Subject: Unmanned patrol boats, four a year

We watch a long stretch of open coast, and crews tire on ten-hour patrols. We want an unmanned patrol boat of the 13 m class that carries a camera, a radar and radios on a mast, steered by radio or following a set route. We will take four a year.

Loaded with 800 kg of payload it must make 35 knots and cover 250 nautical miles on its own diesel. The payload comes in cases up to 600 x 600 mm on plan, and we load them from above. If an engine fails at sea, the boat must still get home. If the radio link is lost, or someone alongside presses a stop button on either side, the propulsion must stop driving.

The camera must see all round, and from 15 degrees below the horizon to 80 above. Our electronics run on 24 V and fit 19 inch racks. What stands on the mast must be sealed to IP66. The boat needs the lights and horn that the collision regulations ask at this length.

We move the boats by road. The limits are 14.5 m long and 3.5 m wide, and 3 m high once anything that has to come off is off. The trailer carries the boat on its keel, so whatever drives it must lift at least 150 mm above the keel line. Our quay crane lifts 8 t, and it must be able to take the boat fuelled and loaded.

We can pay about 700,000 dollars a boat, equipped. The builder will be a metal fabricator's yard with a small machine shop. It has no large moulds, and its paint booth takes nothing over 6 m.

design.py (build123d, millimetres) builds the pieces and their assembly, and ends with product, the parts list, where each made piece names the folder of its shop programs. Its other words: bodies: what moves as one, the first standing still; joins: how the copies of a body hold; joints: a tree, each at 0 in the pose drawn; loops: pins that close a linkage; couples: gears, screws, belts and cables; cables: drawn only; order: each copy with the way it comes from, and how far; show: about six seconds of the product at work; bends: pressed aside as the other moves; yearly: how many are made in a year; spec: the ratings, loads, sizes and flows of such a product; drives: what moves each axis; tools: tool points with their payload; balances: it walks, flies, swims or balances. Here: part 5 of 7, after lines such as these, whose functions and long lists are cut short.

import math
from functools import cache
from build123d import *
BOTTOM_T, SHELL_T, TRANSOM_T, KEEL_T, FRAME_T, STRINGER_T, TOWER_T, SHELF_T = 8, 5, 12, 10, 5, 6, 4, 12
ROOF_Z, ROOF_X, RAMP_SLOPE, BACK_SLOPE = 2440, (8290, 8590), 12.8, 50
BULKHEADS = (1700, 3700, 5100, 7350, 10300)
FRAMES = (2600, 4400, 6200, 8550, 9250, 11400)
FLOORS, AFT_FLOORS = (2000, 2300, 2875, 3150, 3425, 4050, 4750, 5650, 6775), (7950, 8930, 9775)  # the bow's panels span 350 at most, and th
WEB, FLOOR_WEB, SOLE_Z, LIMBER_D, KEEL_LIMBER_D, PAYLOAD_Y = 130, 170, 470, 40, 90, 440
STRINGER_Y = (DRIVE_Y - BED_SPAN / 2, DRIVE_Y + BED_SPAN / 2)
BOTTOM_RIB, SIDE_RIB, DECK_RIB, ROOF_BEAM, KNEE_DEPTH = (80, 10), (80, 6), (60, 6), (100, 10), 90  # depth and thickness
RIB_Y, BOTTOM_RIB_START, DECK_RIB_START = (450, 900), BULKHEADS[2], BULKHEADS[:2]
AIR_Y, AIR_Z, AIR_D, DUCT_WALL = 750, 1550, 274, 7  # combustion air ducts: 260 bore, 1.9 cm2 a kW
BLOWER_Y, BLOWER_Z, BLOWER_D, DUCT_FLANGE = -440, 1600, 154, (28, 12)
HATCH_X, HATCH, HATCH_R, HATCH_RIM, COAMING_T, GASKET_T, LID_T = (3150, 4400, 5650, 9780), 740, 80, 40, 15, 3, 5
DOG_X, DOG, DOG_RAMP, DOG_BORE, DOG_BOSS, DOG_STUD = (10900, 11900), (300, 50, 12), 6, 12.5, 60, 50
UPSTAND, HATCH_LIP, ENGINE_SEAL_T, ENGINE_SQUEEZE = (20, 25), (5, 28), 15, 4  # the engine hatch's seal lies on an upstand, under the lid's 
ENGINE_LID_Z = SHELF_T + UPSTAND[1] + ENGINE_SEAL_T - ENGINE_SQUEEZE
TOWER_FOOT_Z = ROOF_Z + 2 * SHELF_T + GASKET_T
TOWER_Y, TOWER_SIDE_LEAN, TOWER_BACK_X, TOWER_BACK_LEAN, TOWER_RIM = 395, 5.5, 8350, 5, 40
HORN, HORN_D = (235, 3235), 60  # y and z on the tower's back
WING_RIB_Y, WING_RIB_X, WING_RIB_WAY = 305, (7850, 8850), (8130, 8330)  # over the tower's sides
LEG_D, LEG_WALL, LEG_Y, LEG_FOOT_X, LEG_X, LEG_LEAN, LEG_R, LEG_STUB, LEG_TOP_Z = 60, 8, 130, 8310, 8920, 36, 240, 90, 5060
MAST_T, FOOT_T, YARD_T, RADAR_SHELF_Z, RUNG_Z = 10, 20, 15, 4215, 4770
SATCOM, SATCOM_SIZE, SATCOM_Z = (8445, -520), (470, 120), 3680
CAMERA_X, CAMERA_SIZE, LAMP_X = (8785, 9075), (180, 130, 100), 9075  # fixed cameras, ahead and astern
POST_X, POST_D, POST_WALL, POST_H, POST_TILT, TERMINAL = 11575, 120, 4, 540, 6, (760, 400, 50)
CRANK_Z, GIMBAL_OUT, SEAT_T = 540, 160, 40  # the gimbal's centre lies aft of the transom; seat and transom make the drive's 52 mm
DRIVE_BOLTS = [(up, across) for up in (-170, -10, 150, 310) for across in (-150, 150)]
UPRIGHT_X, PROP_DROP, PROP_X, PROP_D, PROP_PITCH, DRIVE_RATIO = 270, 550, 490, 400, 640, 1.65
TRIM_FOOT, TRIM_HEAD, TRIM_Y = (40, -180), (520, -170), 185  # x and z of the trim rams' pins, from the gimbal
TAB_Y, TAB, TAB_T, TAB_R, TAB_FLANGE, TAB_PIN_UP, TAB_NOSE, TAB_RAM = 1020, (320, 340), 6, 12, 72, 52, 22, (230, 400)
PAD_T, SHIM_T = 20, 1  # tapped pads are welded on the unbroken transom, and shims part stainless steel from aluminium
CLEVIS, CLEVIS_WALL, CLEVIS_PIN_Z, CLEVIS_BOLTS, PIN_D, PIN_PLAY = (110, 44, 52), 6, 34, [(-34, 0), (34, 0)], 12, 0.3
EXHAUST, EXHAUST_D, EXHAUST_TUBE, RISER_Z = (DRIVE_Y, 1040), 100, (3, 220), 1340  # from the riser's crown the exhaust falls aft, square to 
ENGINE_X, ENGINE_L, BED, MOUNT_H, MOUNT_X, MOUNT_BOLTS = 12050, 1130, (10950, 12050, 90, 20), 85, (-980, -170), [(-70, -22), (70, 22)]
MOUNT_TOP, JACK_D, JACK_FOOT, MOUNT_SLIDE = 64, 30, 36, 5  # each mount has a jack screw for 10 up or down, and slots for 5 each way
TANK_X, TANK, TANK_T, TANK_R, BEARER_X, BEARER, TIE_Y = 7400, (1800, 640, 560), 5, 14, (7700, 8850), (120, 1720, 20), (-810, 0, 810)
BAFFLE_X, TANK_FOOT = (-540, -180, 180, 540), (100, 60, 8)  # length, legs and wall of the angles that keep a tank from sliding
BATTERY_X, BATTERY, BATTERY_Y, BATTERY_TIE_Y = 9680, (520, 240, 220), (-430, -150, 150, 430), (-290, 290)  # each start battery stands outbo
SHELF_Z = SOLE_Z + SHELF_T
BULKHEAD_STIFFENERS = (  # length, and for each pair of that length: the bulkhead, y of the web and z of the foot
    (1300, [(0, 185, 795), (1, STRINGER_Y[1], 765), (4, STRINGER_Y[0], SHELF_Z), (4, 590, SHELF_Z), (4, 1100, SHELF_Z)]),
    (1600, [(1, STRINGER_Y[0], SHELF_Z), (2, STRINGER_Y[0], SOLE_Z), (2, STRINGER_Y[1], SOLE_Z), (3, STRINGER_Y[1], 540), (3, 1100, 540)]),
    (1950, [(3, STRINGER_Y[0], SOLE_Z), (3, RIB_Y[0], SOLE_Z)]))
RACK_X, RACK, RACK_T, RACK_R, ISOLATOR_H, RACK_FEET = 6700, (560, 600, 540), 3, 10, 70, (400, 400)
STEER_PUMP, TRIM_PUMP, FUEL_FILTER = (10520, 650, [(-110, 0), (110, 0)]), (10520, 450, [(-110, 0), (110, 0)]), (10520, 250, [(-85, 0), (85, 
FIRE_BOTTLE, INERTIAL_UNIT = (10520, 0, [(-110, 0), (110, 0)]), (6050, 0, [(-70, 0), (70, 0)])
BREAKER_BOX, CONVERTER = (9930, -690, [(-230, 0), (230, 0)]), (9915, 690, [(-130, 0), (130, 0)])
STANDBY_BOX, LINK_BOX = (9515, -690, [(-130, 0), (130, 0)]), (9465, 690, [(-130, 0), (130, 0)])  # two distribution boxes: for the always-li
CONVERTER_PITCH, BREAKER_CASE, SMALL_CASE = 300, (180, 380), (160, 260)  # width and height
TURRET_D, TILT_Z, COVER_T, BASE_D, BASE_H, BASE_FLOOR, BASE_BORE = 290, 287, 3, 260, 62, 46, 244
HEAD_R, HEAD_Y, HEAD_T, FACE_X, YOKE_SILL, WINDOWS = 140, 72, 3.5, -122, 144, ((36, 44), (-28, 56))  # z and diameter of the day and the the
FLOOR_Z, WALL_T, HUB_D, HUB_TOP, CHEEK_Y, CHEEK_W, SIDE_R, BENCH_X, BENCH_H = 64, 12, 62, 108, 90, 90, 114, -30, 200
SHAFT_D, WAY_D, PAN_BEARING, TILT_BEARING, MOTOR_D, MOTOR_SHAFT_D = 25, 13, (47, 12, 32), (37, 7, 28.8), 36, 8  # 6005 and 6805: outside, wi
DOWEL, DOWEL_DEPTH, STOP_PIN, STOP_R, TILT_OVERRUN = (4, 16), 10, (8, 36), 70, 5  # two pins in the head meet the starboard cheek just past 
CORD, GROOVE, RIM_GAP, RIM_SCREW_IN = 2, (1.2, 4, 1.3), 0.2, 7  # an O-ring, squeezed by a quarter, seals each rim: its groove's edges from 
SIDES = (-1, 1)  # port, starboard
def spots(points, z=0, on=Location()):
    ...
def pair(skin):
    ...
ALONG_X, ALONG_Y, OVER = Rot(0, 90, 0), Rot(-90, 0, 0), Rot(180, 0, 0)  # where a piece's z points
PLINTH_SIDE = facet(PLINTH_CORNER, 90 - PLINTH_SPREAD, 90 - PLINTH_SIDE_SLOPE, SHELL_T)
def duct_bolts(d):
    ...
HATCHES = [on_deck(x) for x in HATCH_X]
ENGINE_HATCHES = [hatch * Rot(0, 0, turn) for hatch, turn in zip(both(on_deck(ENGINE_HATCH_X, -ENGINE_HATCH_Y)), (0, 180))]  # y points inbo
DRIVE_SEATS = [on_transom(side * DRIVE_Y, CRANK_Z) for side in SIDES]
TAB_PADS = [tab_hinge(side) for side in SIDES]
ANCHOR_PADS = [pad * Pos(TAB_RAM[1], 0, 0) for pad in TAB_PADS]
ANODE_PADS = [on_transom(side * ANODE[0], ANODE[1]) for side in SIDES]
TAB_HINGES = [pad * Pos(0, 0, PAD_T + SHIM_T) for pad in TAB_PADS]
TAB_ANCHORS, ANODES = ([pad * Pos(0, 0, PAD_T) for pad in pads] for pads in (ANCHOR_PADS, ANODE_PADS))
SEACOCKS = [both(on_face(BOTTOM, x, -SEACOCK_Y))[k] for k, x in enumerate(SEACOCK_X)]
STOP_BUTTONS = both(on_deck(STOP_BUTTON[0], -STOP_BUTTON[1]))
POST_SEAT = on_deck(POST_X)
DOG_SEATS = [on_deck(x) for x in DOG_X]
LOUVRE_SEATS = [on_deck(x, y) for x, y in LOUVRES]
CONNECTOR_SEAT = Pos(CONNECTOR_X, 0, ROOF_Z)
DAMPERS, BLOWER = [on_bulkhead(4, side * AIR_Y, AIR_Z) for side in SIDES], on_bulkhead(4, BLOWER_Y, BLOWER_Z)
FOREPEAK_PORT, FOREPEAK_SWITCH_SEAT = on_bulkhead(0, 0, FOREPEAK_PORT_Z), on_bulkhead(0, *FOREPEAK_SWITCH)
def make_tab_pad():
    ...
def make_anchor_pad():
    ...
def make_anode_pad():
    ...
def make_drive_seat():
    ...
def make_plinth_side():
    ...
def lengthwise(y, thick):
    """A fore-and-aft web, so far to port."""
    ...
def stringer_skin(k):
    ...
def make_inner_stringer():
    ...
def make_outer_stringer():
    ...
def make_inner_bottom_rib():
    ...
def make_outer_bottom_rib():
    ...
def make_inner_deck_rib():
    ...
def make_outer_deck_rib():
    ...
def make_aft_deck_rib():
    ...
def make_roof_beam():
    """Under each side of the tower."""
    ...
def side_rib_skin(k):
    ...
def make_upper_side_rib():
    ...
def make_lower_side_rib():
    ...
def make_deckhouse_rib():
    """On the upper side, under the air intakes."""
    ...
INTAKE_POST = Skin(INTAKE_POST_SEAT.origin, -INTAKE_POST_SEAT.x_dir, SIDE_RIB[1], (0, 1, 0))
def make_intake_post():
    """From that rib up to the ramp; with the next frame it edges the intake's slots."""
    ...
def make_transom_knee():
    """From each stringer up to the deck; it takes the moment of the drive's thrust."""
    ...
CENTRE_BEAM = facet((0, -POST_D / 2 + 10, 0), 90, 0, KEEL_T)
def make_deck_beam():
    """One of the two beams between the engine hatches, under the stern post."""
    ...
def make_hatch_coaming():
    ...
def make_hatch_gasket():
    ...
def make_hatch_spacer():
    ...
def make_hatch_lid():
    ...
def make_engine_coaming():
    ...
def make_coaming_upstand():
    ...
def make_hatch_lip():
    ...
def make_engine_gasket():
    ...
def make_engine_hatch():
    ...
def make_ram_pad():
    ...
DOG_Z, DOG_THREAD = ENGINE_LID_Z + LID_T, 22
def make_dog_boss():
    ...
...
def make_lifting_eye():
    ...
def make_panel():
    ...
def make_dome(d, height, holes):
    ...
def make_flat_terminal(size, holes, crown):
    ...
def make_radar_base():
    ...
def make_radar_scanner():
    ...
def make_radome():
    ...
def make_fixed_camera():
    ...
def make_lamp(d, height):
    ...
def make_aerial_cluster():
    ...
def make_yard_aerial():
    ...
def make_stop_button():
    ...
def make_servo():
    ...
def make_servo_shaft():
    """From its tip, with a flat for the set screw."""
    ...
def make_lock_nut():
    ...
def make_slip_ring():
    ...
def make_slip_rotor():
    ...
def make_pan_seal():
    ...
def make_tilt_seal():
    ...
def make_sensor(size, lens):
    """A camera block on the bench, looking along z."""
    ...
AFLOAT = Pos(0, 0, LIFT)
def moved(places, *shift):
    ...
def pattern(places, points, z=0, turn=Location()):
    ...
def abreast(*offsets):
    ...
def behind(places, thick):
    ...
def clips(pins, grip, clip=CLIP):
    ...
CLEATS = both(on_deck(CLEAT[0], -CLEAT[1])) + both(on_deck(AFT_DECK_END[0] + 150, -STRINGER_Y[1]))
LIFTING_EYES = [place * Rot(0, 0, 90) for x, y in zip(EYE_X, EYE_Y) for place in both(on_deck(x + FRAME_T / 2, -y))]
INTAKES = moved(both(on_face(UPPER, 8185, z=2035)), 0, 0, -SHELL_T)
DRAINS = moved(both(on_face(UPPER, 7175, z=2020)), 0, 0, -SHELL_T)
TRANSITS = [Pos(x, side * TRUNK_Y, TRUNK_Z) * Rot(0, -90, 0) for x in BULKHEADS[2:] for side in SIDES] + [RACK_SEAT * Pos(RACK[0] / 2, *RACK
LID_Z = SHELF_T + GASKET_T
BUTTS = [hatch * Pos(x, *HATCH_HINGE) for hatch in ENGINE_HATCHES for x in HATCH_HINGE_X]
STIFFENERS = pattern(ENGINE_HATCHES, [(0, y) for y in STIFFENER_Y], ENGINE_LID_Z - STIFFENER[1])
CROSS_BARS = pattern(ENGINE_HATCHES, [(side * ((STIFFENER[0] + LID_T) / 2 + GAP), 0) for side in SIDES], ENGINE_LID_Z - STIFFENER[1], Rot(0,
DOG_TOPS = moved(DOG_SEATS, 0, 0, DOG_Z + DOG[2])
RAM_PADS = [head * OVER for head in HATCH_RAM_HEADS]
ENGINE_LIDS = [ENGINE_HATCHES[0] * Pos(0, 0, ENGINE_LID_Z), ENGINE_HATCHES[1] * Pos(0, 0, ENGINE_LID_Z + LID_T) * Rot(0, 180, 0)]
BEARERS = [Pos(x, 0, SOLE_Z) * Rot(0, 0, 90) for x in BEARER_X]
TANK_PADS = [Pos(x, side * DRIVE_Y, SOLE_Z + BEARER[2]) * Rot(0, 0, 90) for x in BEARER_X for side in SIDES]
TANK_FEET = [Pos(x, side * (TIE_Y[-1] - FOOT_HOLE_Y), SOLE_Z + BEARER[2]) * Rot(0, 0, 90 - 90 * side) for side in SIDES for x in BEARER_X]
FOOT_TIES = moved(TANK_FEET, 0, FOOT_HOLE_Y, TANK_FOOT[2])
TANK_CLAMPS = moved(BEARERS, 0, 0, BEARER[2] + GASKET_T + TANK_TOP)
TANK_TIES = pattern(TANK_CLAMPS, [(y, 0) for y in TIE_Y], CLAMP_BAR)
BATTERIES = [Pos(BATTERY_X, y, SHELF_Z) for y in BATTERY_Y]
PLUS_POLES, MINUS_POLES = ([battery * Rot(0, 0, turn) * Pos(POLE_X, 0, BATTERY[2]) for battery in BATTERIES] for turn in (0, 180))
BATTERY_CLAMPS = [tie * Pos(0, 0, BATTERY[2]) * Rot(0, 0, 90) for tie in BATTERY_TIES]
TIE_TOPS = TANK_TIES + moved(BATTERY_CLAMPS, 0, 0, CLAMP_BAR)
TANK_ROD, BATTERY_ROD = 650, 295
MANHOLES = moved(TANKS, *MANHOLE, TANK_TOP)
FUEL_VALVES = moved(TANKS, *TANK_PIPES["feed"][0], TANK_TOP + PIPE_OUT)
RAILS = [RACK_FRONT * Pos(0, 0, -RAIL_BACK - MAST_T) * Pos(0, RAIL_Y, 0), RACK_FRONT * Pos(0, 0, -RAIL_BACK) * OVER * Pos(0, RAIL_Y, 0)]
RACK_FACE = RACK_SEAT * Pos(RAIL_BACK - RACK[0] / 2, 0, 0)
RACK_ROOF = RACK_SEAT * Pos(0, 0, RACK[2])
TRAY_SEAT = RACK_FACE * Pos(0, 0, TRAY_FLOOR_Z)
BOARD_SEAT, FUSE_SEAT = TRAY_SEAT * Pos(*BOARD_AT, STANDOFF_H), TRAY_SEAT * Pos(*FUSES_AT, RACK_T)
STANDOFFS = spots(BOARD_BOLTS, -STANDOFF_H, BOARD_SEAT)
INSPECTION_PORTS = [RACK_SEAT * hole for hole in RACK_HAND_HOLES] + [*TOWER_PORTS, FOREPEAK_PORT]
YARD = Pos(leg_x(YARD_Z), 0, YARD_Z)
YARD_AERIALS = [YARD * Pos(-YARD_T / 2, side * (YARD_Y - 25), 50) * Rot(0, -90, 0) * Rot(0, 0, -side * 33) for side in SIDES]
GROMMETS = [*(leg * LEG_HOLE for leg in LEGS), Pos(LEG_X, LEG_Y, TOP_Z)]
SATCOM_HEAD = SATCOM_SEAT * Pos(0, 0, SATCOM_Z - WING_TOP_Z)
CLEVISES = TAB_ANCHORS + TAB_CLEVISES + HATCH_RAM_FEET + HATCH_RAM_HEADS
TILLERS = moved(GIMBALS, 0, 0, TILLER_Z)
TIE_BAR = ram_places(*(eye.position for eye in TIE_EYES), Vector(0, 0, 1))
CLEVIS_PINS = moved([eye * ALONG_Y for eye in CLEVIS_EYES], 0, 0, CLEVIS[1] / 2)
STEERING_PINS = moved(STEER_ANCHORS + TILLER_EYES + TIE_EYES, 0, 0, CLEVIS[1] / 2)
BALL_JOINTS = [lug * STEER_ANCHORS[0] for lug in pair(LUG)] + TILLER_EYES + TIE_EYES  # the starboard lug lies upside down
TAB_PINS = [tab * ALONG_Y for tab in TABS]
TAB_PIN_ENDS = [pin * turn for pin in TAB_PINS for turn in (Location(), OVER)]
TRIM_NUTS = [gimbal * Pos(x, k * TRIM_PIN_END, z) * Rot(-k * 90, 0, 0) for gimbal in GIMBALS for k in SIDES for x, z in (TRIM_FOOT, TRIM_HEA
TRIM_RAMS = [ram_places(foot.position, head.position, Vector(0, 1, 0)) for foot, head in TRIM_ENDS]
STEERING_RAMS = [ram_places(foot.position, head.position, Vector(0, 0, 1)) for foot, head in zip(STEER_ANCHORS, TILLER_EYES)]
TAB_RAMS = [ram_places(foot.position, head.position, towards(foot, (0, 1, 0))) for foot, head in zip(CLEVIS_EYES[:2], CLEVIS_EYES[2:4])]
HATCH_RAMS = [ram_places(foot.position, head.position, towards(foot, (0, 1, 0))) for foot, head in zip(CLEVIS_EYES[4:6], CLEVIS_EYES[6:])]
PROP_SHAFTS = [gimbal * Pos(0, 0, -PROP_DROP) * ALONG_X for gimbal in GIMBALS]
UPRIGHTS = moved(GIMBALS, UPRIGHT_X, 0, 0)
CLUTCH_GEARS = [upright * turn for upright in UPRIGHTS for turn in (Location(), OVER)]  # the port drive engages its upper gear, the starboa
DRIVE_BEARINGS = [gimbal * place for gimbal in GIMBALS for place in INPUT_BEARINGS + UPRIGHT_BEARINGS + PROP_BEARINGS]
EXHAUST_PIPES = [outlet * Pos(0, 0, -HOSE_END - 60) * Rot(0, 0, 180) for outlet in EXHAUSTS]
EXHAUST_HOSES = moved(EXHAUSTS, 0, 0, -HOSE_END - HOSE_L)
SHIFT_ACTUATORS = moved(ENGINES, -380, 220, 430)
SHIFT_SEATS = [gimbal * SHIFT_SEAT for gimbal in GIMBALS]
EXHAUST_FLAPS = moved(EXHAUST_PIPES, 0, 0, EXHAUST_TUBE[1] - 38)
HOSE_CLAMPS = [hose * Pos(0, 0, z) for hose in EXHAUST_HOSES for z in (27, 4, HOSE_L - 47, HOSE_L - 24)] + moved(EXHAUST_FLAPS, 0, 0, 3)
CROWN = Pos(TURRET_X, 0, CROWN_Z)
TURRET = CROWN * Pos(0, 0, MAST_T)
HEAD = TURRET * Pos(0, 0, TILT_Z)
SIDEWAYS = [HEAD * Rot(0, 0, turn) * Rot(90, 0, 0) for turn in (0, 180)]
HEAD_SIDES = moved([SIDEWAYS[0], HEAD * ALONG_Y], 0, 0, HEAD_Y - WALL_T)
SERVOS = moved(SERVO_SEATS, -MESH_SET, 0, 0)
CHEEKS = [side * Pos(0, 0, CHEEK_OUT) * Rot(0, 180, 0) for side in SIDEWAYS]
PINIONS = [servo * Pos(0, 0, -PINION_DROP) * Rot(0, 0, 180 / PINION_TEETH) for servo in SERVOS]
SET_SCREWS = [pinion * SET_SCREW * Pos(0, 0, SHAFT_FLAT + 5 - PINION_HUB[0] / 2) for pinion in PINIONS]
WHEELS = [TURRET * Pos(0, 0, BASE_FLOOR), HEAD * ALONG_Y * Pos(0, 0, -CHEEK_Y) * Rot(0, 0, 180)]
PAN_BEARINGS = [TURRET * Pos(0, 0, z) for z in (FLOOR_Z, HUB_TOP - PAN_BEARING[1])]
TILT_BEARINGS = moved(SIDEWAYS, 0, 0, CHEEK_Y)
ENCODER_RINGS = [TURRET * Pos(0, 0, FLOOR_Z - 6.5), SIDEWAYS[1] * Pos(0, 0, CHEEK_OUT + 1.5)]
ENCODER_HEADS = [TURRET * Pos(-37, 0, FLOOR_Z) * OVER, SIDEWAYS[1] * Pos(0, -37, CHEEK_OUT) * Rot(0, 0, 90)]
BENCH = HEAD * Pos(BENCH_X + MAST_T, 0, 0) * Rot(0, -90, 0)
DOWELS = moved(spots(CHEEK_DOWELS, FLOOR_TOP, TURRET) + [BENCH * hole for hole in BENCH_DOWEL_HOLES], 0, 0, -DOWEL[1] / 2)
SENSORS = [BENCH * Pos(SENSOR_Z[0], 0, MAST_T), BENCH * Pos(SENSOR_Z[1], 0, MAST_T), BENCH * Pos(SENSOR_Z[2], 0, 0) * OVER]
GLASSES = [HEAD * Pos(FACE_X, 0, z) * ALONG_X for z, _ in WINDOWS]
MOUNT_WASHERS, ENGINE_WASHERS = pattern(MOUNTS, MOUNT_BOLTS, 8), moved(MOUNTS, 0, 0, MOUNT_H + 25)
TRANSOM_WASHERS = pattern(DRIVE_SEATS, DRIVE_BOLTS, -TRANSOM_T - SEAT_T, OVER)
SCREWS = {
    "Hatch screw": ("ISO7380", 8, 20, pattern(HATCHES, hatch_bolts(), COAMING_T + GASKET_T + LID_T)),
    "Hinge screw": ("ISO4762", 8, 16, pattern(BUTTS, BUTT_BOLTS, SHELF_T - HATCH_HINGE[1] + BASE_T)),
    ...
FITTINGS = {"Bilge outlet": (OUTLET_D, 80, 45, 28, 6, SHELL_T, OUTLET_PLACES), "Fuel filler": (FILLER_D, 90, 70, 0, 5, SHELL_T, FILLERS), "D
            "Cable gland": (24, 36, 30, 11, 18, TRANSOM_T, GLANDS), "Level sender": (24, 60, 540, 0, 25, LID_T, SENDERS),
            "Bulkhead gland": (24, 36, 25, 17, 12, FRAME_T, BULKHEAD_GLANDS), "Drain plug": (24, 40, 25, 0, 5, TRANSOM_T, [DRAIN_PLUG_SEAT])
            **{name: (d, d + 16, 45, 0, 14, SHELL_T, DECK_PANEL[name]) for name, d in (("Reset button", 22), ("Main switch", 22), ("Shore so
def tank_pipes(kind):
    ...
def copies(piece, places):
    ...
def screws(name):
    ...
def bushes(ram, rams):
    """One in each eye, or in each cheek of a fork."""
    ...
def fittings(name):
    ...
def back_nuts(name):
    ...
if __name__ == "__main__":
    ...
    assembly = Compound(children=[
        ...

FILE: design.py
        *copies(make_plinth_side(), pair(PLINTH_SIDE)),  # Plinth side
        *copies(make_inner_stringer(), pair(stringer_skin(0))),  # Inner stringer
        *copies(make_outer_stringer(), pair(stringer_skin(1))),  # Outer stringer
        *copies(make_inner_bottom_rib(), pair(lengthwise(RIB_Y[0], BOTTOM_RIB[1]))),  # Inner bottom rib
        *copies(make_outer_bottom_rib(), pair(lengthwise(RIB_Y[1], BOTTOM_RIB[1]))),  # Outer bottom rib
        *copies(make_upper_side_rib(), pair(side_rib_skin(0))),  # Upper side rib
        *copies(make_lower_side_rib(), pair(side_rib_skin(1))),  # Lower side rib
        *copies(make_deckhouse_rib(), pair(side_rib_skin(2))),  # Deckhouse rib
        *copies(make_intake_post(), pair(INTAKE_POST)),  # Intake post
        *copies(make_inner_deck_rib(), abreast(RIB_Y[0])),  # Inner deck rib
        *copies(make_outer_deck_rib(), abreast(RIB_Y[1])),  # Outer deck rib
        *copies(make_aft_deck_rib(), abreast(*RIB_Y)),  # Aft deck rib
        *copies(make_roof_beam(), abreast(TOWER_Y)),  # Roof beam
        *copies(make_transom_knee(), abreast(*STRINGER_Y)),  # Transom knee
        *copies(make_wing_rib(), abreast(WING_RIB_Y)),  # Wing rib
        *copies(make_deck_beam(), pair(CENTRE_BEAM)),  # Deck beam
        *copies(make_ram_ledge(), pair(RAM_LEDGE)),  # Ram ledge
        *copies(make_tower_lower_bow(), pair(TOWER_LOW_BOW)),  # Tower lower bow
        *copies(make_tower_upper_bow(), pair(TOWER_HIGH_BOW)),  # Tower upper bow
        *copies(make_tower_side(), pair(TOWER_SIDE)),  # Tower side
        *copies(make_wing_nose(), pair(WING_NOSE)),  # Wing nose
        *copies(make_wing_edge(), pair(WING_EDGE)),  # Wing edge
        *copies(make_wing_tip(), pair(WING_TIP)),  # Wing tip
        *copies(make_light_wedge(), LIGHT_WEDGES),  # Light wedge
        *copies(make_crown_bow(), pair(CROWN_BOW)),  # Crown bow
        *copies(make_crown_side(), pair(CROWN_SIDE)),  # Crown side
        *copies(make_drive_seat(), moved(DRIVE_SEATS, 0, 0, -TRANSOM_T - SEAT_T)),  # Drive seat
        *copies(make_tab_pad(), TAB_PADS),  # Tab pad
        *copies(make_anchor_pad(), ANCHOR_PADS),  # Anchor pad
        *copies(make_anode_pad(), ANODE_PADS),  # Anode pad
        *copies(make_hatch_coaming(), HATCHES),  # Hatch coaming
        *copies(make_hatch_gasket(), moved(HATCHES, 0, 0, COAMING_T)),  # Hatch gasket
        *copies(make_hatch_spacer(), moved(HATCHES, 0, 0, COAMING_T)),  # Hatch spacer
        *copies(make_hatch_lid(), moved(HATCHES, 0, 0, COAMING_T + GASKET_T)),  # Hatch lid
        *copies(make_engine_coaming(), ENGINE_HATCHES),  # Engine coaming
        *copies(make_coaming_upstand(), moved(ENGINE_HATCHES, 0, 0, SHELF_T)),  # Coaming upstand
        *copies(make_engine_gasket(), moved(ENGINE_HATCHES, 0, 0, SHELF_T + UPSTAND[1])),  # Engine gasket
        *copies(make_engine_hatch(), ENGINE_LIDS),  # Engine hatch
        *copies(make_ram_pad(), RAM_PADS),  # Ram pad
        *copies(make_hatch_stiffener(), STIFFENERS),  # Hatch stiffener
        *copies(make_hatch_cross_bar(), CROSS_BARS),  # Hatch cross bar
        *copies(make_hatch_lip(), moved(ENGINE_HATCHES, 0, 0, ENGINE_LID_Z - HATCH_LIP[1])),  # Hatch lip
        *copies(make_dog_boss(), DOG_SEATS),  # Dog boss
        *copies(make_hatch_dog(), moved(DOG_SEATS, 0, 0, DOG_Z)),  # Hatch dog
        *copies(make_stud(12, DOG_STUD), moved(DOG_SEATS, 0, 0, DOG_Z + DOG_STUD - DOG_THREAD + 3)),  # Dog stud
        *copies(make_ring(*WASHERS[12]), DOG_TOPS),  # Dog washer
        *copies(make_nut(12), moved(DOG_TOPS, 0, 0, WASHERS[12][2])),  # Dog nut
        *copies(make_inspection_ring(), INSPECTION_PORTS),  # Inspection ring
        *copies(make_inspection_lid(), INSPECTION_PORTS),  # Inspection lid
        *copies(make_butt_foot(), BUTTS),  # Butt foot
        *copies(make_butt_leaf(), BUTTS),  # Butt leaf
        *copies(make_bilge_pad(), BILGE_PADS),  # Bilge pad
        *copies(make_bilge_pump(), moved(BILGE_PADS, 0, 0, SHELF_T)),  # Bilge pump
        *copies(make_engine_bed(), BEDS),  # Engine bed
        *copies(make_engine_mount(), MOUNTS),  # Engine mount
        *copies(make_mount_jack(), MOUNTS),  # Mount jack
        *copies(make_tank_bearer(), BEARERS),  # Tank bearer
        *copies(make_tank_pad(), TANK_PADS),  # Tank pad
        *copies(make_tank_foot(), TANK_FEET),  # Tank foot
        *copies(make_battery_liner(), BATTERIES),  # Battery liner
        *copies(make_fore_cable_tray(), trays(2)),  # Fore cable tray
        *copies(make_aft_cable_tray(), trays(3)),  # Aft cable tray
        *copies(make_transit(), TRANSITS),  # Transit
        *copies(make_cleat(), CLEATS),  # Cleat
        *copies(make_lifting_eye(), LIFTING_EYES),  # Lifting eye
        *copies(make_intake_box(), INTAKES),  # Intake box
        *copies(make_drain_box(), DRAINS),  # Drain box
        *copies(make_louvre(), LOUVRE_SEATS),  # Louvre
        *copies(make_duct_unit(AIR_D, 120), DAMPERS),  # Fire damper
        *copies(make_duct_unit(BLOWER_D, 220, fan=True), [BLOWER]),  # Blower
        *copies(make_connector_panel(), [CONNECTOR_SEAT]),  # Connector panel
        *copies(make_anode(), ANODES),  # Anode
        *copies(make_stop_button(), STOP_BUTTONS),  # Stop button
        *copies(make_seacock(), behind(SEACOCKS, BOTTOM_T)),  # Seacock
        *copies(make_tank_trough(), TANKS),  # Tank trough
        *copies(make_tank_end(), pattern(TANKS, [(-TANK[0] / 2, 0), (TANK[0] / 2 - TANK_T, 0)])),  # Tank end
        *copies(make_tank_baffle(), pattern(TANKS, [(x, 0) for x in BAFFLE_X])),  # Tank baffle
        *copies(make_tank_top(), moved(TANKS, 0, 0, TANK[2])),  # Tank top
        *copies(make_manhole_ring(), MANHOLES),  # Manhole ring
        *copies(make_manhole_gasket(), moved(MANHOLES, 0, 0, SHELF_T)),  # Manhole gasket
        *copies(make_manhole_spacer(), moved(MANHOLES, 0, 0, SHELF_T)),  # Manhole spacer
        *copies(make_manhole_cover(), moved(MANHOLES, 0, 0, LID_Z)),  # Manhole cover
        *copies(make_fill_pipe(), tank_pipes("fill")),  # Fill pipe
        *copies(make_vent_pipe(), tank_pipes("vent")),  # Vent pipe
        *copies(make_dip_pipe(), tank_pipes("feed")),  # Dip pipe
        *copies(make_return_pipe(), tank_pipes("return")),  # Return pipe
        *copies(make_pipe_steady(), moved(TANKS, STEADY_X, TANK_PIPES["feed"][0][1], STEADY_Z)),  # Pipe steady
        *copies(make_fuel_valve(), FUEL_VALVES),  # Fuel valve
        *copies(make_tank_clamp(), TANK_CLAMPS),  # Tank clamp
        *copies(make_battery(), BATTERIES),  # Battery
        *copies(make_battery_clamp(), BATTERY_CLAMPS),  # Battery clamp
        *copies(make_pole_clamp(), MINUS_POLES),  # Pole clamp
        *copies(make_pole_clamp(switch=True), PLUS_POLES),  # Pole switch
        *copies(make_pole_boot(), MINUS_POLES + PLUS_POLES),  # Pole boot
        *copies(make_fuel_filter(), unit_seats(FUEL_FILTER, SIDES)),  # Fuel filter
        *copies(make_fire_bottle(), unit_seats(FIRE_BOTTLE)),  # Fire bottle
        *copies(make_isolator(), ISOLATORS),  # Isolator
        *copies(make_rack_rail(), RAILS),  # Rack rail
        *copies(make_engine_block(), ENGINES),  # Engine block
        *copies(make_crankshaft(), ENGINES),  # Crankshaft
        *copies(make_rocker_cover(), ENGINES),  # Rocker cover
        *copies(make_coolant_tank(), moved(ENGINES, -760, -190, 415)),  # Coolant tank
        *copies(make_exhaust_outlet(), EXHAUST_PIPES),  # Exhaust outlet
        *copies(make_exhaust_flap(), EXHAUST_FLAPS),  # Exhaust flap
        *copies(make_gimbal_housing(), GIMBALS),  # Gimbal housing
        *copies(make_hose_seal(), pattern(DRIVE_SEATS, HOSE_WAYS)),  # Hose seal
        *copies(make_gimbal_ring(), GIMBALS),  # Gimbal ring
        *copies(make_tiller(), TILLERS),  # Tiller
        *copies(make_bell_housing(), GIMBALS),  # Bell housing
        *copies(make_bellows(), [gimbal * ALONG_X for gimbal in GIMBALS]),  # Bellows
        *copies(make_shift_bellows(), SHIFT_SEATS),  # Shift bellows
        *copies(make_upper_gearcase(), GIMBALS),  # Upper gearcase
        *copies(make_lower_gearcase(), GIMBALS),  # Lower gearcase
        *copies(make_yoke_shaft(), GIMBALS),  # Yoke shaft
        *copies(make_input_shaft(), GIMBALS),  # Input shaft
        *copies(make_clutch_gear(), CLUTCH_GEARS),  # Clutch gear
        *copies(make_upright_shaft(), UPRIGHTS),  # Upright shaft
        *copies(make_propeller_shaft(), PROP_SHAFTS),  # Propeller shaft
        *copies(make_steering_lug(), pair(LUG)),  # Steering lug
        *copies(make_ball_joint(), BALL_JOINTS),  # Ball joint
        *copies(make_tie_bar(), TIE_BAR[:1]),  # Tie bar
        *bushes(STEERING_RAM, [TIE_BAR]),  # Tie bar bush
        *copies(make_steering_pin(), STEERING_PINS),  # Steering pin
        *copies(make_clip(STEER_CLIP), clips(STEERING_PINS, CLEVIS[1], STEER_CLIP)),  # Steering clip
        *copies(make_hinge_shim(), moved(TAB_HINGES, 0, 0, -SHIM_T)),  # Hinge shim
        *copies(make_clevis_shim(), moved(TAB_CLEVISES, 0, 0, -SHIM_T)),  # Clevis shim
        *copies(make_trim_tab(), TABS),  # Trim tab
        *copies(make_tab_hinge(), TAB_HINGES),  # Tab hinge
        *copies(make_tab_pin(), TAB_PINS),  # Tab pin
        *copies(make_clevis(), CLEVISES),  # Clevis
        *copies(make_clevis_pin(), CLEVIS_PINS),  # Clevis pin
        *copies(make_clip(), clips(CLEVIS_PINS, CLEVIS[1]) + clips(TAB_PIN_ENDS, TAB[1] / 2)),  # Clip
        *copies(make_panel(), PANELS),  # Panel
        *copies(make_mast_leg(), LEGS),  # Mast leg
        *copies(make_grommet(), GROMMETS),  # Grommet
        *copies(make_shelf_gusset(), [Pos(0, side * LEG_Y, 0) for side in SIDES]),  # Shelf gusset
        *copies(make_mast_gusset(), abreast(LEG_Y)),  # Mast gusset
        *copies(make_satcom_flange(), [SATCOM_SEAT, SATCOM_HEAD * Pos(0, 0, -MAST_T)]),  # Satcom flange
        *copies(make_post_flange(), [POST_SEAT * Pos(0, 0, SHELF_T), POST_HEAD]),  # Post flange
        *copies(make_fixed_camera(), CAMERAS),  # Fixed camera
        *copies(make_yard_aerial(), YARD_AERIALS),  # Yard aerial
        *copies(make_cheek(), CHEEKS),  # Cheek
        *copies(make_dowel(*DOWEL), DOWELS),  # Dowel
        *copies(make_dowel(*STOP_PIN), spots(STOP_PINS, on=HEAD_SIDES[1])),  # Stop pin
        *copies(make_trunnion(), SIDEWAYS),  # Trunnion
        *copies(make_tilt_seal(), moved(HEAD_SIDES, 0, 0, WALL_T)),  # Tilt seal
        *copies(make_o_ring(HEAD_RING_D), moved(HEAD_SIDES, 0, 0, sum(GROOVE[:2]) / 2)),  # Head seal
        *copies(make_gear_wheel(), WHEELS),  # Gear wheel
        *copies(make_pinion(), PINIONS),  # Pinion
        *copies(make_servo(), SERVOS),  # Servo
        *copies(make_servo_shaft(), PINIONS),  # Servo shaft
        *copies(make_stud(3, 5), SET_SCREWS),  # Set screw
        *copies(make_yoke_cover(), [TURRET, TURRET * Rot(0, 0, 180)]),  # Yoke cover
        AFLOAT * Pos(0, 0, ROOF_Z) * make_tower_seat(),  # Tower seat-1
        AFLOAT * Pos(0, 0, ROOF_Z + SHELF_T) * make_tower_gasket(),  # Tower gasket-1
        AFLOAT * Pos(0, 0, ROOF_Z + SHELF_T) * make_tower_spacer(),  # Tower spacer-1
        AFLOAT * Pos(0, 0, TOWER_FOOT_Z - SHELF_T) * make_tower_flange(),  # Tower flange-1
        AFLOAT * Pos(BATTERY_X, 0, SHELF_Z) * make_battery_chock(),  # Battery chock-1
        AFLOAT * FOOT_SEAT * make_mast_foot(),  # Mast foot-1
        AFLOAT * Pos(0, 0, RADAR_SHELF_Z - MAST_T) * make_radar_shelf(),  # Radar shelf-1
        AFLOAT * YARD * make_yard(),  # Yard-1
        AFLOAT * Pos(0, 0, RUNG_Z) * make_mast_rung(),  # Mast rung-1
        AFLOAT * Pos(0, 0, LEG_TOP_Z) * make_masthead(),  # Masthead-1
        AFLOAT * make_aerial_bracket(),  # Aerial bracket-1
        AFLOAT * AERIAL_SEAT * Pos(0, 0, -MAST_T) * make_aerial_pad(),  # Aerial pad-1

        AFLOAT * Pos(LAMP_X, 0, TOP_Z) * make_lamp_guard(),  # Lamp guard-1
        AFLOAT * AERIAL_SEAT * make_aerial_cluster(),  # Aerial cluster-1
        AFLOAT * RADAR_SEAT * make_radar_base(),  # Radar base-1
        AFLOAT * RADAR_SEAT * make_radar_scanner(),  # Radar scanner-1
        AFLOAT * RADAR_SEAT * make_radome(),  # Radome-1
        AFLOAT * SATCOM_SEAT * Pos(0, 0, MAST_T) * make_satcom_post(),  # Satcom post-1
        AFLOAT * POST_SEAT * make_post_pad(),  # Post pad-1
        AFLOAT * POST_UPRIGHT * make_stern_post(),  # Stern post-1
        AFLOAT * RACK_SEAT * make_rack_trough(),  # Rack trough-1
        AFLOAT * RACK_SEAT * Pos(RACK[0] / 2 - RACK_T, 0, 0) * make_rack_back(),  # Rack back-1
        AFLOAT * RACK_ROOF * make_rack_top(),  # Rack top-1
        AFLOAT * RACK_FRONT * make_rack_frame(),  # Rack frame-1
        AFLOAT * RACK_FRONT * Pos(0, 0, 8) * make_rack_gasket(),  # Rack gasket-1
        AFLOAT * RACK_FRONT * Pos(0, 0, 8) * make_rack_spacer(),  # Rack spacer-1
        AFLOAT * RACK_FRONT * Pos(0, 0, 8 + GASKET_T) * make_rack_door(),  # Rack door-1
        AFLOAT * RACK_FACE * make_tray_front(),  # Tray front-1
        AFLOAT * TRAY_SEAT * make_tray_floor(),  # Tray floor-1
        AFLOAT * FUSE_SEAT * make_tapped_box(FUSES, FUSE_BOLTS, 4),  # Fuse block-1
        AFLOAT * BOARD_SEAT * make_interlock_board(),  # Interlock board-1
        AFLOAT * CROWN * make_turret_flange(),  # Turret flange-1
        AFLOAT * CROWN * OVER * make_skin_fitting(20, 34, 22, 0, 24),  # Turret socket-1
        AFLOAT * TURRET * make_turret_base(),  # Turret base-1
        AFLOAT * TURRET * make_pan_post(),  # Pan post-1
        AFLOAT * TURRET * make_yoke_floor(),  # Yoke floor-1
        AFLOAT * TURRET * Pos(0, 0, SPACER_Z[0]) * make_bearing_spacer(),  # Bearing spacer-1
        AFLOAT * TURRET * Pos(0, 0, sum(FLOOR_GROOVE) / 2) * make_o_ring(YOKE_RING_D),  # Cover seal-1
        AFLOAT * HEAD_SIDES[0] * make_head_motor_side(),  # Head motor side-1
        AFLOAT * HEAD_SIDES[1] * make_head_plain_side(),  # Head plain side-1
        AFLOAT * BENCH * make_optical_bench(),  # Optical bench-1
        AFLOAT * HEAD * make_head_front(),  # Head front-1
        AFLOAT * HEAD * make_head_back(),  # Head back-1
        AFLOAT * TURRET * Pos(0, 0, HUB_TOP) * make_lock_nut(),  # Lock nut-1
        AFLOAT * TURRET * Pos(0, 0, POST_THREAD[1]) * make_slip_ring(),  # Slip ring-1
        AFLOAT * TURRET * Pos(0, 0, POST_THREAD[1]) * make_slip_rotor(),  # Slip rotor-1
        AFLOAT * TURRET * Pos(0, 0, BASE_FLOOR) * make_pan_seal(),  # Pan seal-1
        *copies(make_port_propeller(), moved(PROP_SHAFTS[:1], 0, 0, PROP_X)),  # Port propeller
        *copies(make_starboard_propeller(), moved(PROP_SHAFTS[1:], 0, 0, PROP_X)),  # Starboard propeller
        *copies(make_ring(*WASHERS[20]), moved(PROP_SHAFTS, 0, 0, PROP_X + PROP_HUB)),  # Propeller washer
        *copies(make_nut(20), moved(PROP_SHAFTS, 0, 0, PROP_X + PROP_HUB + WASHERS[20][2])),  # Propeller nut
        *copies(make_ring(DRIVE_SHAFT_D, *DRIVE_BEARING), DRIVE_BEARINGS),  # Drive bearing
        *copies(make_ring(DRIVE_SHAFT_D, *PINION_BEARING), [gimbal * PINION_SEAT for gimbal in GIMBALS]),  # Pinion bearing
        *copies(make_ring(DRIVE_SHAFT_D + 0.06, *DRIVE_BEARING), [gimbal * Pos(-112, 0, 0) * ALONG_X for gimbal in GIMBALS]),  # Gimbal bearing
        *copies(make_ring(DRIVE_SHAFT_D, 55, 16), [gimbal * PROP_SEAL for gimbal in GIMBALS]),  # Shaft seal
        *copies(make_nut(12), [gimbal * Pos(BELL_X + 20, y, z) * ALONG_X for gimbal in GIMBALS for z, y in STUDS]),  # Drive nut
        *copies(make_ring(*WASHERS[16]), TRIM_NUTS + ENGINE_WASHERS),  # Ram washer
        *copies(make_nut(16), moved(TRIM_NUTS, 0, 0, WASHERS[16][2])),  # Ram nut
        *copies(make_barrel(TRIM_RAM), [ram[0] for ram in TRIM_RAMS]),  # Trim barrel
        *copies(make_ram_rod(TRIM_RAM), [ram[1] for ram in TRIM_RAMS]),  # Trim rod
        *copies(make_barrel(STEERING_RAM), [ram[0] for ram in STEERING_RAMS]),  # Steering barrel
        *copies(make_ram_rod(STEERING_RAM), [ram[1] for ram in STEERING_RAMS]),  # Steering rod
        *copies(make_barrel(TAB_ACTUATOR), [ram[0] for ram in TAB_RAMS]),  # Tab barrel
        *copies(make_ram_rod(TAB_ACTUATOR), [ram[1] for ram in TAB_RAMS]),  # Tab rod
        *copies(make_barrel(HATCH_ACTUATOR), [ram[0] for ram in HATCH_RAMS]),  # Hatch barrel
        *copies(make_ram_rod(HATCH_ACTUATOR), [ram[1] for ram in HATCH_RAMS]),  # Hatch rod
        *bushes(TRIM_RAM, TRIM_RAMS),  # Trim bush
        *bushes(STEERING_RAM, STEERING_RAMS),  # Steering bush
        *bushes(TAB_ACTUATOR, TAB_RAMS),  # Tab bush
        *bushes(HATCH_ACTUATOR, HATCH_RAMS),  # Hatch bush
        *copies(make_nut(8), pattern(TAB_CLEVISES, CLEVIS_BOLTS, CLEVIS_WALL)),  # Tab nut
        *copies(make_ring(EXHAUST_D, EXHAUST_D + 14, HOSE_L), EXHAUST_HOSES),  # Exhaust hose
        *copies(make_ring(EXHAUST_D + 14, EXHAUST_D + 17, 20), HOSE_CLAMPS),  # Hose clamp
        *copies(make_box(260, 160, 60), moved(ENGINES, -600, 220, 430)),  # Engine controller
        *copies(make_box(150, 90, 70), SHIFT_ACTUATORS),  # Shift actuator
        *copies(make_pump(STEER_PUMP, 230), unit_seats(STEER_PUMP, SIDES)),  # Steering pump
        *copies(make_pump(TRIM_PUMP, 280), unit_seats(TRIM_PUMP, SIDES)),  # Trim pump
        *copies(make_cabinet(BREAKER_BOX, *BREAKER_CASE), unit_seats(BREAKER_BOX)),  # Breaker box
        *copies(make_cabinet(STANDBY_BOX, *SMALL_CASE), DISTRIBUTION_BOXES),  # Distribution box
        *copies(make_cabinet(CONVERTER, *SMALL_CASE), CONVERTERS),  # Converter
        *copies(make_cabinet(INERTIAL_UNIT, 100, 70), unit_seats(INERTIAL_UNIT)),  # Inertial unit
        *copies(make_stud(12, TANK_ROD), [Pos(tie.position.X, tie.position.Y, SOLE_Z + TANK_ROD) for tie in TANK_TIES]),  # Tank rod
        *copies(make_stud(12, BATTERY_ROD), moved(BATTERY_TIES, 0, 0, BATTERY_ROD - SHELF_T)),  # Battery rod
        *copies(make_ring(*WASHERS[12]), TIE_TOPS + TRANSOM_WASHERS),  # Tie washer
        *copies(make_nut(12), moved(TIE_TOPS, 0, 0, WASHERS[12][2])),  # Tie nut
        *copies(make_ring(*WASHERS[12]), FOOT_TIES + MOUNT_WASHERS),  # Foot washer
        *copies(make_nut(12), moved(FOOT_TIES, 0, 0, WASHERS[12][2])),  # Foot nut
        *copies(make_rack_unit("Navigation computer"), [RACK_FACE]),  # Navigation computer
        *copies(make_rack_unit("Helm controller"), [RACK_FACE]),  # Helm controller
        *copies(make_rack_unit("Data radio"), [RACK_FACE]),  # Data radio
        *copies(make_rack_unit("Video encoder"), [RACK_FACE]),  # Video encoder
        *copies(make_rack_unit("Network switch"), [RACK_FACE]),  # Network switch
        *copies(make_tapped_box(COOLER, COOLER_BOLTS, 6), moved([RACK_ROOF], 0, 0, RACK_T)),  # Rack cooler
        *copies(make_ring(3, 4.2, STANDOFF_H), STANDOFFS),  # Standoff
        *copies(make_sea_inlet(), SEACOCKS),  # Sea inlet
        *copies(make_skin_fitting(20, 56, 25, 0, 16), SIDE_LIGHTS[:1]),  # Port light
        *copies(make_skin_fitting(20, 56, 25, 0, 16), SIDE_LIGHTS[1:]),  # Starboard light
        *copies(make_skin_fitting(20, 56, 25, 0, 16), [STERN_LIGHT]),  # Stern light
        *copies(make_skin_fitting(HORN_D, HORN_D + 40, 70, 0, 20), [HORN_SEAT]),  # Horn
        *copies(make_skin_fitting(20, 36, 30, 0, 16), [FOREPEAK_SWITCH_SEAT]),  # Level switch
        *copies(make_back_nut(22), behind(STOP_BUTTONS, SHELL_T)),  # Stop button nut
        *copies(make_dome(130, 72, PUCK_BOLTS), WING_SEATS[:2]),  # Positioning antenna
        *copies(make_dome(130, 40, PUCK_BOLTS), WING_SEATS[2:]),  # Link antenna
        *copies(make_flat_terminal((SATCOM_SIZE[0], *SATCOM_SIZE), SATCOM_BOLTS, 45), [SATCOM_HEAD]),  # Wing terminal
        *copies(make_flat_terminal(TERMINAL, POST_BOLTS, 18), moved([POST_HEAD], 0, 0, MAST_T)),  # Stern terminal
        *copies(make_lamp(100, 190), LAMPS[:1]),  # Signal lamp
        *copies(make_lamp(70, 130), LAMPS[1:]),  # Masthead lamp
        *copies(make_ring(SHAFT_D, PAN_BEARING[2], PAN_BEARING[1]), PAN_BEARINGS),  # Pan bearing inner
        *copies(make_ring(PAN_BEARING[2] + 0.6, *PAN_BEARING[:2]), PAN_BEARINGS),  # Pan bearing outer
        *copies(make_ring(SHAFT_D, TILT_BEARING[2], TILT_BEARING[1]), TILT_BEARINGS),  # Tilt bearing inner
        *copies(make_ring(TILT_BEARING[2] + 0.6, *TILT_BEARING[:2]), TILT_BEARINGS),  # Tilt bearing outer
        *copies(make_ring(ENCODER_BORE, 56, 5), ENCODER_RINGS[:1]),  # Encoder ring
        *copies(make_ring(SHAFT_D, 56, 5), ENCODER_RINGS[1:]),  # Tilt encoder ring
        *copies(make_box(16, 24, 6, 2), ENCODER_HEADS),  # Encoder head
        *copies(make_sensor((52, 50, 65), 36), SENSORS[:1]),  # Day camera
        *copies(make_sensor((54, 54, 55), 48), SENSORS[1:2]),  # Thermal camera
        *copies(make_sensor((28, 70, 20), 0), SENSORS[2:]),  # Gyro
        *copies(make_ring(0, WINDOWS[0][1], 2.5), GLASSES[:1]),  # Day window
        *copies(make_ring(0, WINDOWS[1][1], 2.5), GLASSES[1:]),  # Thermal window
        *fittings("Bilge outlet"),  # Bilge outlet
        *back_nuts("Bilge outlet"),  # Bilge outlet nut
        *fittings("Fuel filler"),  # Fuel filler
        *back_nuts("Fuel filler"),  # Fuel filler nut
        *fittings("Depth sounder"),  # Depth sounder
        *back_nuts("Depth sounder"),  # Depth sounder nut
        *fittings("Cable gland"),  # Cable gland
        *back_nuts("Cable gland"),  # Cable gland nut
        *fittings("Level sender"),  # Level sender
        *back_nuts("Level sender"),  # Level sender nut
        *fittings("Bulkhead gland"),  # Bulkhead gland
        *back_nuts("Bulkhead gland"),  # Bulkhead gland nut
        *fittings("Drain plug"),  # Drain plug
        *back_nuts("Drain plug"),  # Drain plug nut
        *fittings("Reset button"),  # Reset button
        *back_nuts("Reset button"),  # Reset button nut
        *fittings("Main switch"),  # Main switch
        *back_nuts("Main switch"),  # Main switch nut
        *fittings("Shore socket"),  # Shore socket
        *back_nuts("Shore socket"),  # Shore socket nut
        *screws("Hatch screw"),  # Hatch screw
        *screws("Hinge screw"),  # Hinge screw
        *screws("Tower screw"),  # Tower screw
        *screws("Foot bolt"),  # Foot bolt
        *screws("Mast bolt"),  # Mast bolt
        *screws("Radar bolt"),  # Radar bolt
        *screws("Terminal bolt"),  # Terminal bolt
        *screws("Fitting screw"),  # Fitting screw
        *screws("Antenna screw"),  # Antenna screw
        *screws("Panel screw"),  # Panel screw
        *screws("Turret screw"),  # Turret screw
        *screws("Flange screw"),  # Flange screw
        *screws("Duct screw"),  # Duct screw
        *screws("Transom bolt"),  # Transom bolt
        *screws("Mount bolt"),  # Mount bolt
        *screws("Engine bolt"),  # Engine bolt
        *screws("Tab hinge screw"),  # Tab hinge screw
        *screws("Clevis screw"),  # Clevis screw
        *screws("Pad screw"),  # Pad screw
        *screws("Tab screw"),  # Tab screw
        *screws("Anode screw"),  # Anode screw
        *screws("Unit screw"),  # Unit screw
        *screws("Manhole screw"),  # Manhole screw
        *screws("Rack screw"),  # Rack screw
        *screws("Ear screw"),  # Ear screw
        *screws("Door screw"),  # Door screw
        *screws("Cooler screw"),  # Cooler screw
        *screws("Fuse screw"),  # Fuse screw
        *screws("Board screw"),  # Board screw
        *screws("Wheel screw"),  # Wheel screw
        *screws("Servo screw"),  # Servo screw
        *screws("Cheek screw"),  # Cheek screw
        *screws("Bench screw"),  # Bench screw
        *screws("Sensor screw"),  # Sensor screw
        *screws("Shell screw"),  # Shell screw
        *screws("Cover screw"),  # Cover screw
    ])


# ---------------------------------------------------------------- the product
SHEET, BAR, SECTION, STAINLESS, SEAL = "aluminium 5052-H32", "aluminium 6061-T6", "aluminium 6063-T6", "stainless steel 316", "rubber EPDM"
TOPSIDES, DECK_GREY, ANTIFOULING, BILGE_GREY, MAST_GREY = "#9db4b3 paint", "#cfdbd8 paint", "#7b7f7d paint", "#c4c8c8 paint", "#dfe5e4 paint"
BLACK, WHITE = "black paint", "#eef0f0 plastic"


def made(material, finish, *names, **more):
    return {name: {"folder": name.lower().replace(" ", "_"), "material": material, "finish": finish, **more} for name in names}


def bought(what, material, finish, grams, **more):
    return {"bought": what, "material": material, "finish": finish, "grams": grams, **more}


def standard(what):
    return {"bought": what, "material": STAINLESS, "finish": "stainless steel"}


def thread(d, start, end, male=False, pitch=None):
    return {"male": male, "d": d, "pitch": pitch or PITCH[d], "from": list(start), "to": list(end)}


def tapped(d, points, depth, on=Location()):
    return [thread(d, (on * Pos(x, y, 0)).position, (on * Pos(x, y, depth)).position) for x, y in points]


def through_fitting(name, what, material, finish, grams):
    d, _, length, *_ = FITTINGS[name]
    return {name: bought(what, material, finish, grams, threads=[thread(d, (0, 0, 0), (0, 0, -length), True, 1.5)]),
            name + " nut": bought(f"back nut M{d} x 1.5", material, finish, 40, threads=[thread(d, (0, 0, 0), (0, 0, 8), pitch=1.5)])}


def ram(name, what, finish, grams, bush_grams):
    return {name + " barrel": bought(what, BAR, finish, grams * 0.65), name + " rod": bought(what, STAINLESS, "chrome", grams * 0.35), name + " bush": bought(what, "phosphor bronze", "bronze", bush_grams)}


def trim_threads(x, z):
    return [thread(16, (x, side * TRIM_PIN_END, z), (x, side * (TRIM_PIN_END + 25), z), True) for side in SIDES]


ENGINE = "marine diesel engine, six cylinders, 275 kW at 3800 rpm, with starter, alternator, exhaust riser and shift actuator"
GIMBAL = "sterndrive transom unit with transom seal, gimbal ring, bell housing, trim sender and limit switch"
LEG = "sterndrive leg with reversing bevel gearbox 1.65:1, 275 kW"
RADAR = "dome radar with scanner motor, 24 V 30 W, 24 to 48 rpm"
SERVO = "servomotor 24 V 20 W with backlash-free strain wave gearbox 50:1, brake and encoder"
SLIP_RING = "capsule slip ring, 12 ways, 2 A, with Ethernet"
BUTT = "aluminium hatch hinge 100 x 28"
MOUNT = "flexible engine mount, 200 kg, with slotted base and jack screw, M16"
TIE = "adjustable steering tie bar, 900 between its forks"
HAND_HOLE = "screw-out inspection port with O-ring, for a 250 hole"
CAST, STEEL = "aluminium A356", "alloy steel 42CrMo4"

PIECES = {
    # Pieces over 6 m are sprayed with the hull in the shed, and have no paint step of their own
    **made(SHEET, ANTIFOULING, "Keel bar", "Stem bar", "Port bottom", "Starboard bottom"),
    **made(SHEET, TOPSIDES, "Port chine", "Starboard chine", "Port side", "Starboard side", "Transom",
           "Port upper spray rail", "Port lower spray rail", "Starboard upper spray rail", "Starboard lower spray rail", "Tab pad", "Anchor pad", "Anode pad",
           "Port upper rail wall", "Port lower rail wall", "Starboard upper rail wall", "Starboard lower rail wall", "Rail cap"),
    **made(SHEET, DECK_GREY, "Port upper side", "Starboard upper side", "Foredeck", "Ramp", "Plinth front", "Plinth side", "Roof", "Deckhouse back", "Aft deck", "Stern plate",
           "Hatch coaming", "Hatch lid", "Engine coaming", "Engine hatch", "Tower seat", "Tower flange", "Tower lower bow", "Tower upper bow", "Tower side", "Tower back",
           "Crown bow", "Crown side", "Crown back", "Crown top", "Post pad", "Post flange", "Turret flange"),
    **made(SHEET, MAST_GREY, "Wing bottom", "Wing top", "Wing nose", "Wing edge", "Wing tip", "Wing tail", "Mast foot", "Radar shelf", "Shelf gusset", "Yard", "Mast rung", "Masthead",
           "Aerial bracket", "Aerial pad", "Satcom flange", "Wing rib", "Mast gusset"),
    **made(SHEET, BILGE_GREY, *(f"Bulkhead {k + 1}" for k in range(len(BULKHEADS))), *(f"Frame {k + 1}" for k in range(len(FRAMES))), "Inner stringer", "Outer stringer", "Deck beam", "Ram ledge",
           "Payload sole", "Rack shelf", "Battery shelf", "Battery chock", "Pump shelf", "Bilge pad", "Ram pad", "Drive seat", "Transom knee", "Roof beam", "Steering lug",
           *(f"Floor {k + 1}" for k in range(len(FLOORS))), "Aft floor", "Engine floor", "Sump flat",
           *(f"Frame flat {k + 1}" for k in range(len(FRAMES)))),
    **made(BAR, BILGE_GREY, *(f"Bulkhead stiffener {k + 1}" for k in range(len(BULKHEAD_STIFFENERS)))),
    **made(SHEET, "aluminium", "Inner bottom rib", "Outer bottom rib", "Upper side rib", "Lower side rib", "Inner deck rib", "Outer deck rib", "Aft deck rib", "Deckhouse rib", "Intake post"),
    **made(SHEET, "aluminium", "Tank trough", "Tank end", "Tank baffle", "Tank top", "Pipe steady", "Manhole ring", "Manhole cover", "Manhole spacer", "Hatch spacer", "Tower spacer", "Rack spacer", "Tray front", "Tray floor"),
    **made(SHEET, "#59636b paint", "Rack trough", "Rack back", "Rack top", "Rack rail", "Rack frame", "Rack door"),
    **made(SECTION, BILGE_GREY, "Engine bed", "Tank bearer", "Fore cable tray", "Aft cable tray", "Hatch stiffener", "Hatch cross bar", "Exhaust outlet"),
    **made(SECTION, "aluminium", "Fill pipe", "Vent pipe", "Dip pipe", "Return pipe", "Tank foot", "Tank clamp", "Battery clamp"),
    **made(SECTION, MAST_GREY, "Mast leg", "Lamp guard", "Satcom post", "Light wedge"),
    **made(SECTION, DECK_GREY, "Stern post", "Dog boss", "Coaming upstand", "Hatch lip"),
    **made("acetal (POM)", "black plastic", "Hinge shim", "Clevis shim"),
    **made(SEAL, "black rubber", "Tank pad", "Battery liner"),
    **made("foam", "black rubber", "Hatch gasket", "Engine gasket", "Tower gasket", "Rack gasket"),  # soft closed-cell EPDM sponge
    **made("rubber NBR", "black rubber", "Manhole gasket"),
    **made(STAINLESS, "stainless steel", "Trim tab", "Tab hinge", "Tab pin", "Clevis pin", "Steering pin", "Pan post", "Trunnion", "Pinion"),
    **made(BAR, MAST_GREY, "Turret base"),
    **made(BAR, DECK_GREY, "Hatch dog"),
    **made(BAR, "aluminium", "Clevis", "Yoke floor", "Cheek", "Head motor side", "Head plain side", "Optical bench", "Bearing spacer"),
    **made("brass C360", "brass", "Gear wheel"),
    **made("PA12", MAST_GREY, "Yoke cover", "Head front", "Head back"),
    **made("FR4", "green plastic", "Interlock board"),
    **{name: standard(f"{kind} M{d}x{length}") for name, (kind, d, length, _) in SCREWS.items()},
    **{name: standard(what) for name, what in {
        "Propeller nut": "ISO7040 M20", "Propeller washer": "ISO7089 M20", "Drive nut": "ISO7040 M12", "Ram nut": "ISO7040 M16", "Ram washer": "ISO7089 M16", "Tab nut": "ISO7040 M8",
        "Dog stud": f"ROD M12x{DOG_STUD}", "Dog washer": "ISO7089 M12", "Dog nut": "ISO7040 M12",
        "Tie nut": "ISO7040 M12", "Tie washer": "ISO7089 M12", "Foot nut": "ISO7040 M12", "Foot washer": "ISO7089 M12",
        "Tank rod": f"ROD M12x{TANK_ROD}", "Battery rod": f"ROD M12x{BATTERY_ROD}", "Clip": "DIN6799 9",
        "Steering clip": "DIN6799 12", "Dowel": "ISO2338 {}x{}".format(*DOWEL), "Stop pin": "ISO2338 {}x{}".format(*STOP_PIN), "Set screw": "ISO4026 M3x5", "Standoff": f"STANDOFF M3x{STANDOFF_H}"}.items()},
    "Pan bearing inner": {"bought": "BEARING 6005"}, "Pan bearing outer": {"bought": "BEARING 6005"}, "Tilt bearing inner": {"bought": "BEARING 6805"}, "Tilt bearing outer": {"bought": "BEARING 6805"},
    "Head seal": {"bought": f"ORING {HEAD_RING_D}x{CORD}", "material": SEAL}, "Cover seal": {"bought": f"ORING {YOKE_RING_D}x{CORD}", "material": SEAL},
    "Engine block": bought(ENGINE, "cast iron", "#dfe3e6 paint", 455000), "Crankshaft": bought(ENGINE, STEEL, "steel", 62000), "Rocker cover": bought(ENGINE, "PA6-GF30", "black plastic", 4000),
    "Coolant tank": bought(ENGINE, "PP", "#e8d8dc plastic", 2000), "Engine controller": bought(ENGINE, "aluminium A380", "aluminium", 2000), "Shift actuator": bought(ENGINE, "aluminium A380", BLACK, 1800),
    "Engine mount": bought(MOUNT, "mild steel S235", BLACK, 1900, threads=[thread(JACK_D, (0, 0, MOUNT_TOP), (0, 0, JACK_FOOT - 12), pitch=1.5)]),
    "Mount jack": bought(MOUNT, "steel C45", "zinc steel", 330, threads=[thread(16, (0, 0, MOUNT_H), (0, 0, MOUNT_H - 35)), thread(JACK_D, (0, 0, JACK_FOOT), (0, 0, MOUNT_H - 10), True, 1.5)]),
    "Exhaust hose": bought("wet exhaust hose, 100 bore", SEAL, "#2f5f9f rubber", 900), "Hose clamp": bought("T-bolt hose clamp 112 to 121", STAINLESS, "stainless steel", 110),
    "Gimbal housing": bought(GIMBAL, CAST, BLACK, 22000, threads=tapped(12, DRIVE_BOLTS, 23, GIMBAL_SEAT)), "Gimbal ring": bought(GIMBAL, CAST, BLACK, 9000, threads=trim_threads(*TRIM_FOOT)),
    "Tiller": bought(GIMBAL, STEEL, BLACK, 2000), "Bellows": bought(GIMBAL, "rubber CR", "black rubber", 300), "Gimbal bearing": bought(GIMBAL, "bearing steel 100Cr6", "steel", 300),
    "Hose seal": bought(GIMBAL, "rubber NBR", "black rubber", 4), "Exhaust flap": bought("exhaust flapper valve for 100 pipe", SEAL, "black rubber", 150),
    "Shift bellows": bought(GIMBAL, "rubber CR", "black rubber", 23),
    "Bell housing": bought(GIMBAL, CAST, BLACK, 7500, threads=[thread(12, (BELL_X + 12, y, z), (BELL_X + 38, y, z), True) for z, y in STUDS]),
    "Upper gearcase": bought(LEG, CAST, BLACK, 36000, threads=trim_threads(*TRIM_HEAD)), "Lower gearcase": bought(LEG, CAST, BLACK, 21000),
    "Yoke shaft": bought(LEG, STEEL, "steel", 5500), "Input shaft": bought(LEG, STEEL, "steel", 4100), "Clutch gear": bought(LEG, STEEL, "steel", 900), "Upright shaft": bought(LEG, STEEL, "steel", 5300),
    "Propeller shaft": bought(LEG, "stainless steel 17-4PH", "stainless steel", 4100, threads=[thread(20, (0, 0, PROP_X + PROP_HUB), (0, 0, PROP_X + PROP_HUB + 30), True)]),
    "Drive bearing": bought(LEG, "bearing steel 100Cr6", "steel", 330), "Pinion bearing": bought(LEG, "bearing steel 100Cr6", "steel", 180), "Shaft seal": bought(LEG, "rubber NBR", "black rubber", 15),
    "Port propeller": bought("propeller 400 x 640, four blades, left hand", STAINLESS, "stainless steel", 9000),
    "Starboard propeller": bought("propeller 400 x 640, four blades, right hand", STAINLESS, "stainless steel", 9000),
    **ram("Trim", "hydraulic trim cylinder, bore 46, stroke 165, 120 bar, 20 kN", BLACK, 3500, 27),
    **ram("Steering", "hydraulic steering cylinder, bore 44, stroke 310, 70 bar, with lock valves, bypass valve and position sensor", BLACK, 4500, 9),
    "Tie bar": bought(TIE, STAINLESS, "stainless steel", 3900), "Tie bar bush": bought(TIE, "phosphor bronze", "bronze", 9),
    "Ball joint": bought("spherical plain bearing 18 x 35 x 23, stainless, PTFE lined, 50 kN", STAINLESS, "stainless steel", 105),
    **ram("Tab", "electric screw actuator 24 V 120 W, 4 kN, stroke 75, self-locking, IP68", BLACK, 1800, 17),

    **ram("Hatch", "electric screw actuator 24 V 50 W, 1.5 kN, stroke 430, self-locking", "aluminium", 3000, 17),
    "Steering pump": bought("reversing hydraulic steering pump 24 V 750 W with CAN controller", BAR, BLACK, 9000),
    "Trim pump": bought("reversing hydraulic trim pump 24 V 600 W with check valves", BAR, "#3c4650 paint", 7000),
    "Fuel filter": bought("diesel filter and water separator with shut-off valve, 340 l/h", "aluminium A380", "#e6dfc8 paint", 4500),
    "Fire bottle": bought("automatic clean-agent extinguisher, 9 kg, with discharge switch", "mild steel S235", "red paint", 15000),
    "Fire damper": bought("fire damper, 260 bore, shut by its spring and held open by 24 V 5 W", BAR, "aluminium", 4000, threads=tapped(6, duct_bolts(AIR_D), DUCT_FLANGE[1])),
    "Blower": bought("ignition-proof extraction blower 24 V 100 W, 650 m3/h, with a fire flap that its spring shuts", BAR, BLACK, 3200, threads=tapped(6, duct_bolts(BLOWER_D), DUCT_FLANGE[1])),
    "Louvre": bought("louvred vent with water trap, for 150 hose", "ASA", DECK_GREY, 350),
    "Fuel valve": bought("solenoid fuel valve 24 V 8 W, shut without power, with compression fitting for 16 tube", STAINLESS, "stainless steel", 700),
    "Bilge pump": bought("self-priming bilge pump 24 V 100 W with level probe and suction strainer", "ABS", "#c8302a plastic", 1600),
    "Level switch": bought("bilge level switch, for a 20 hole", "PA6", "black plastic", 40),
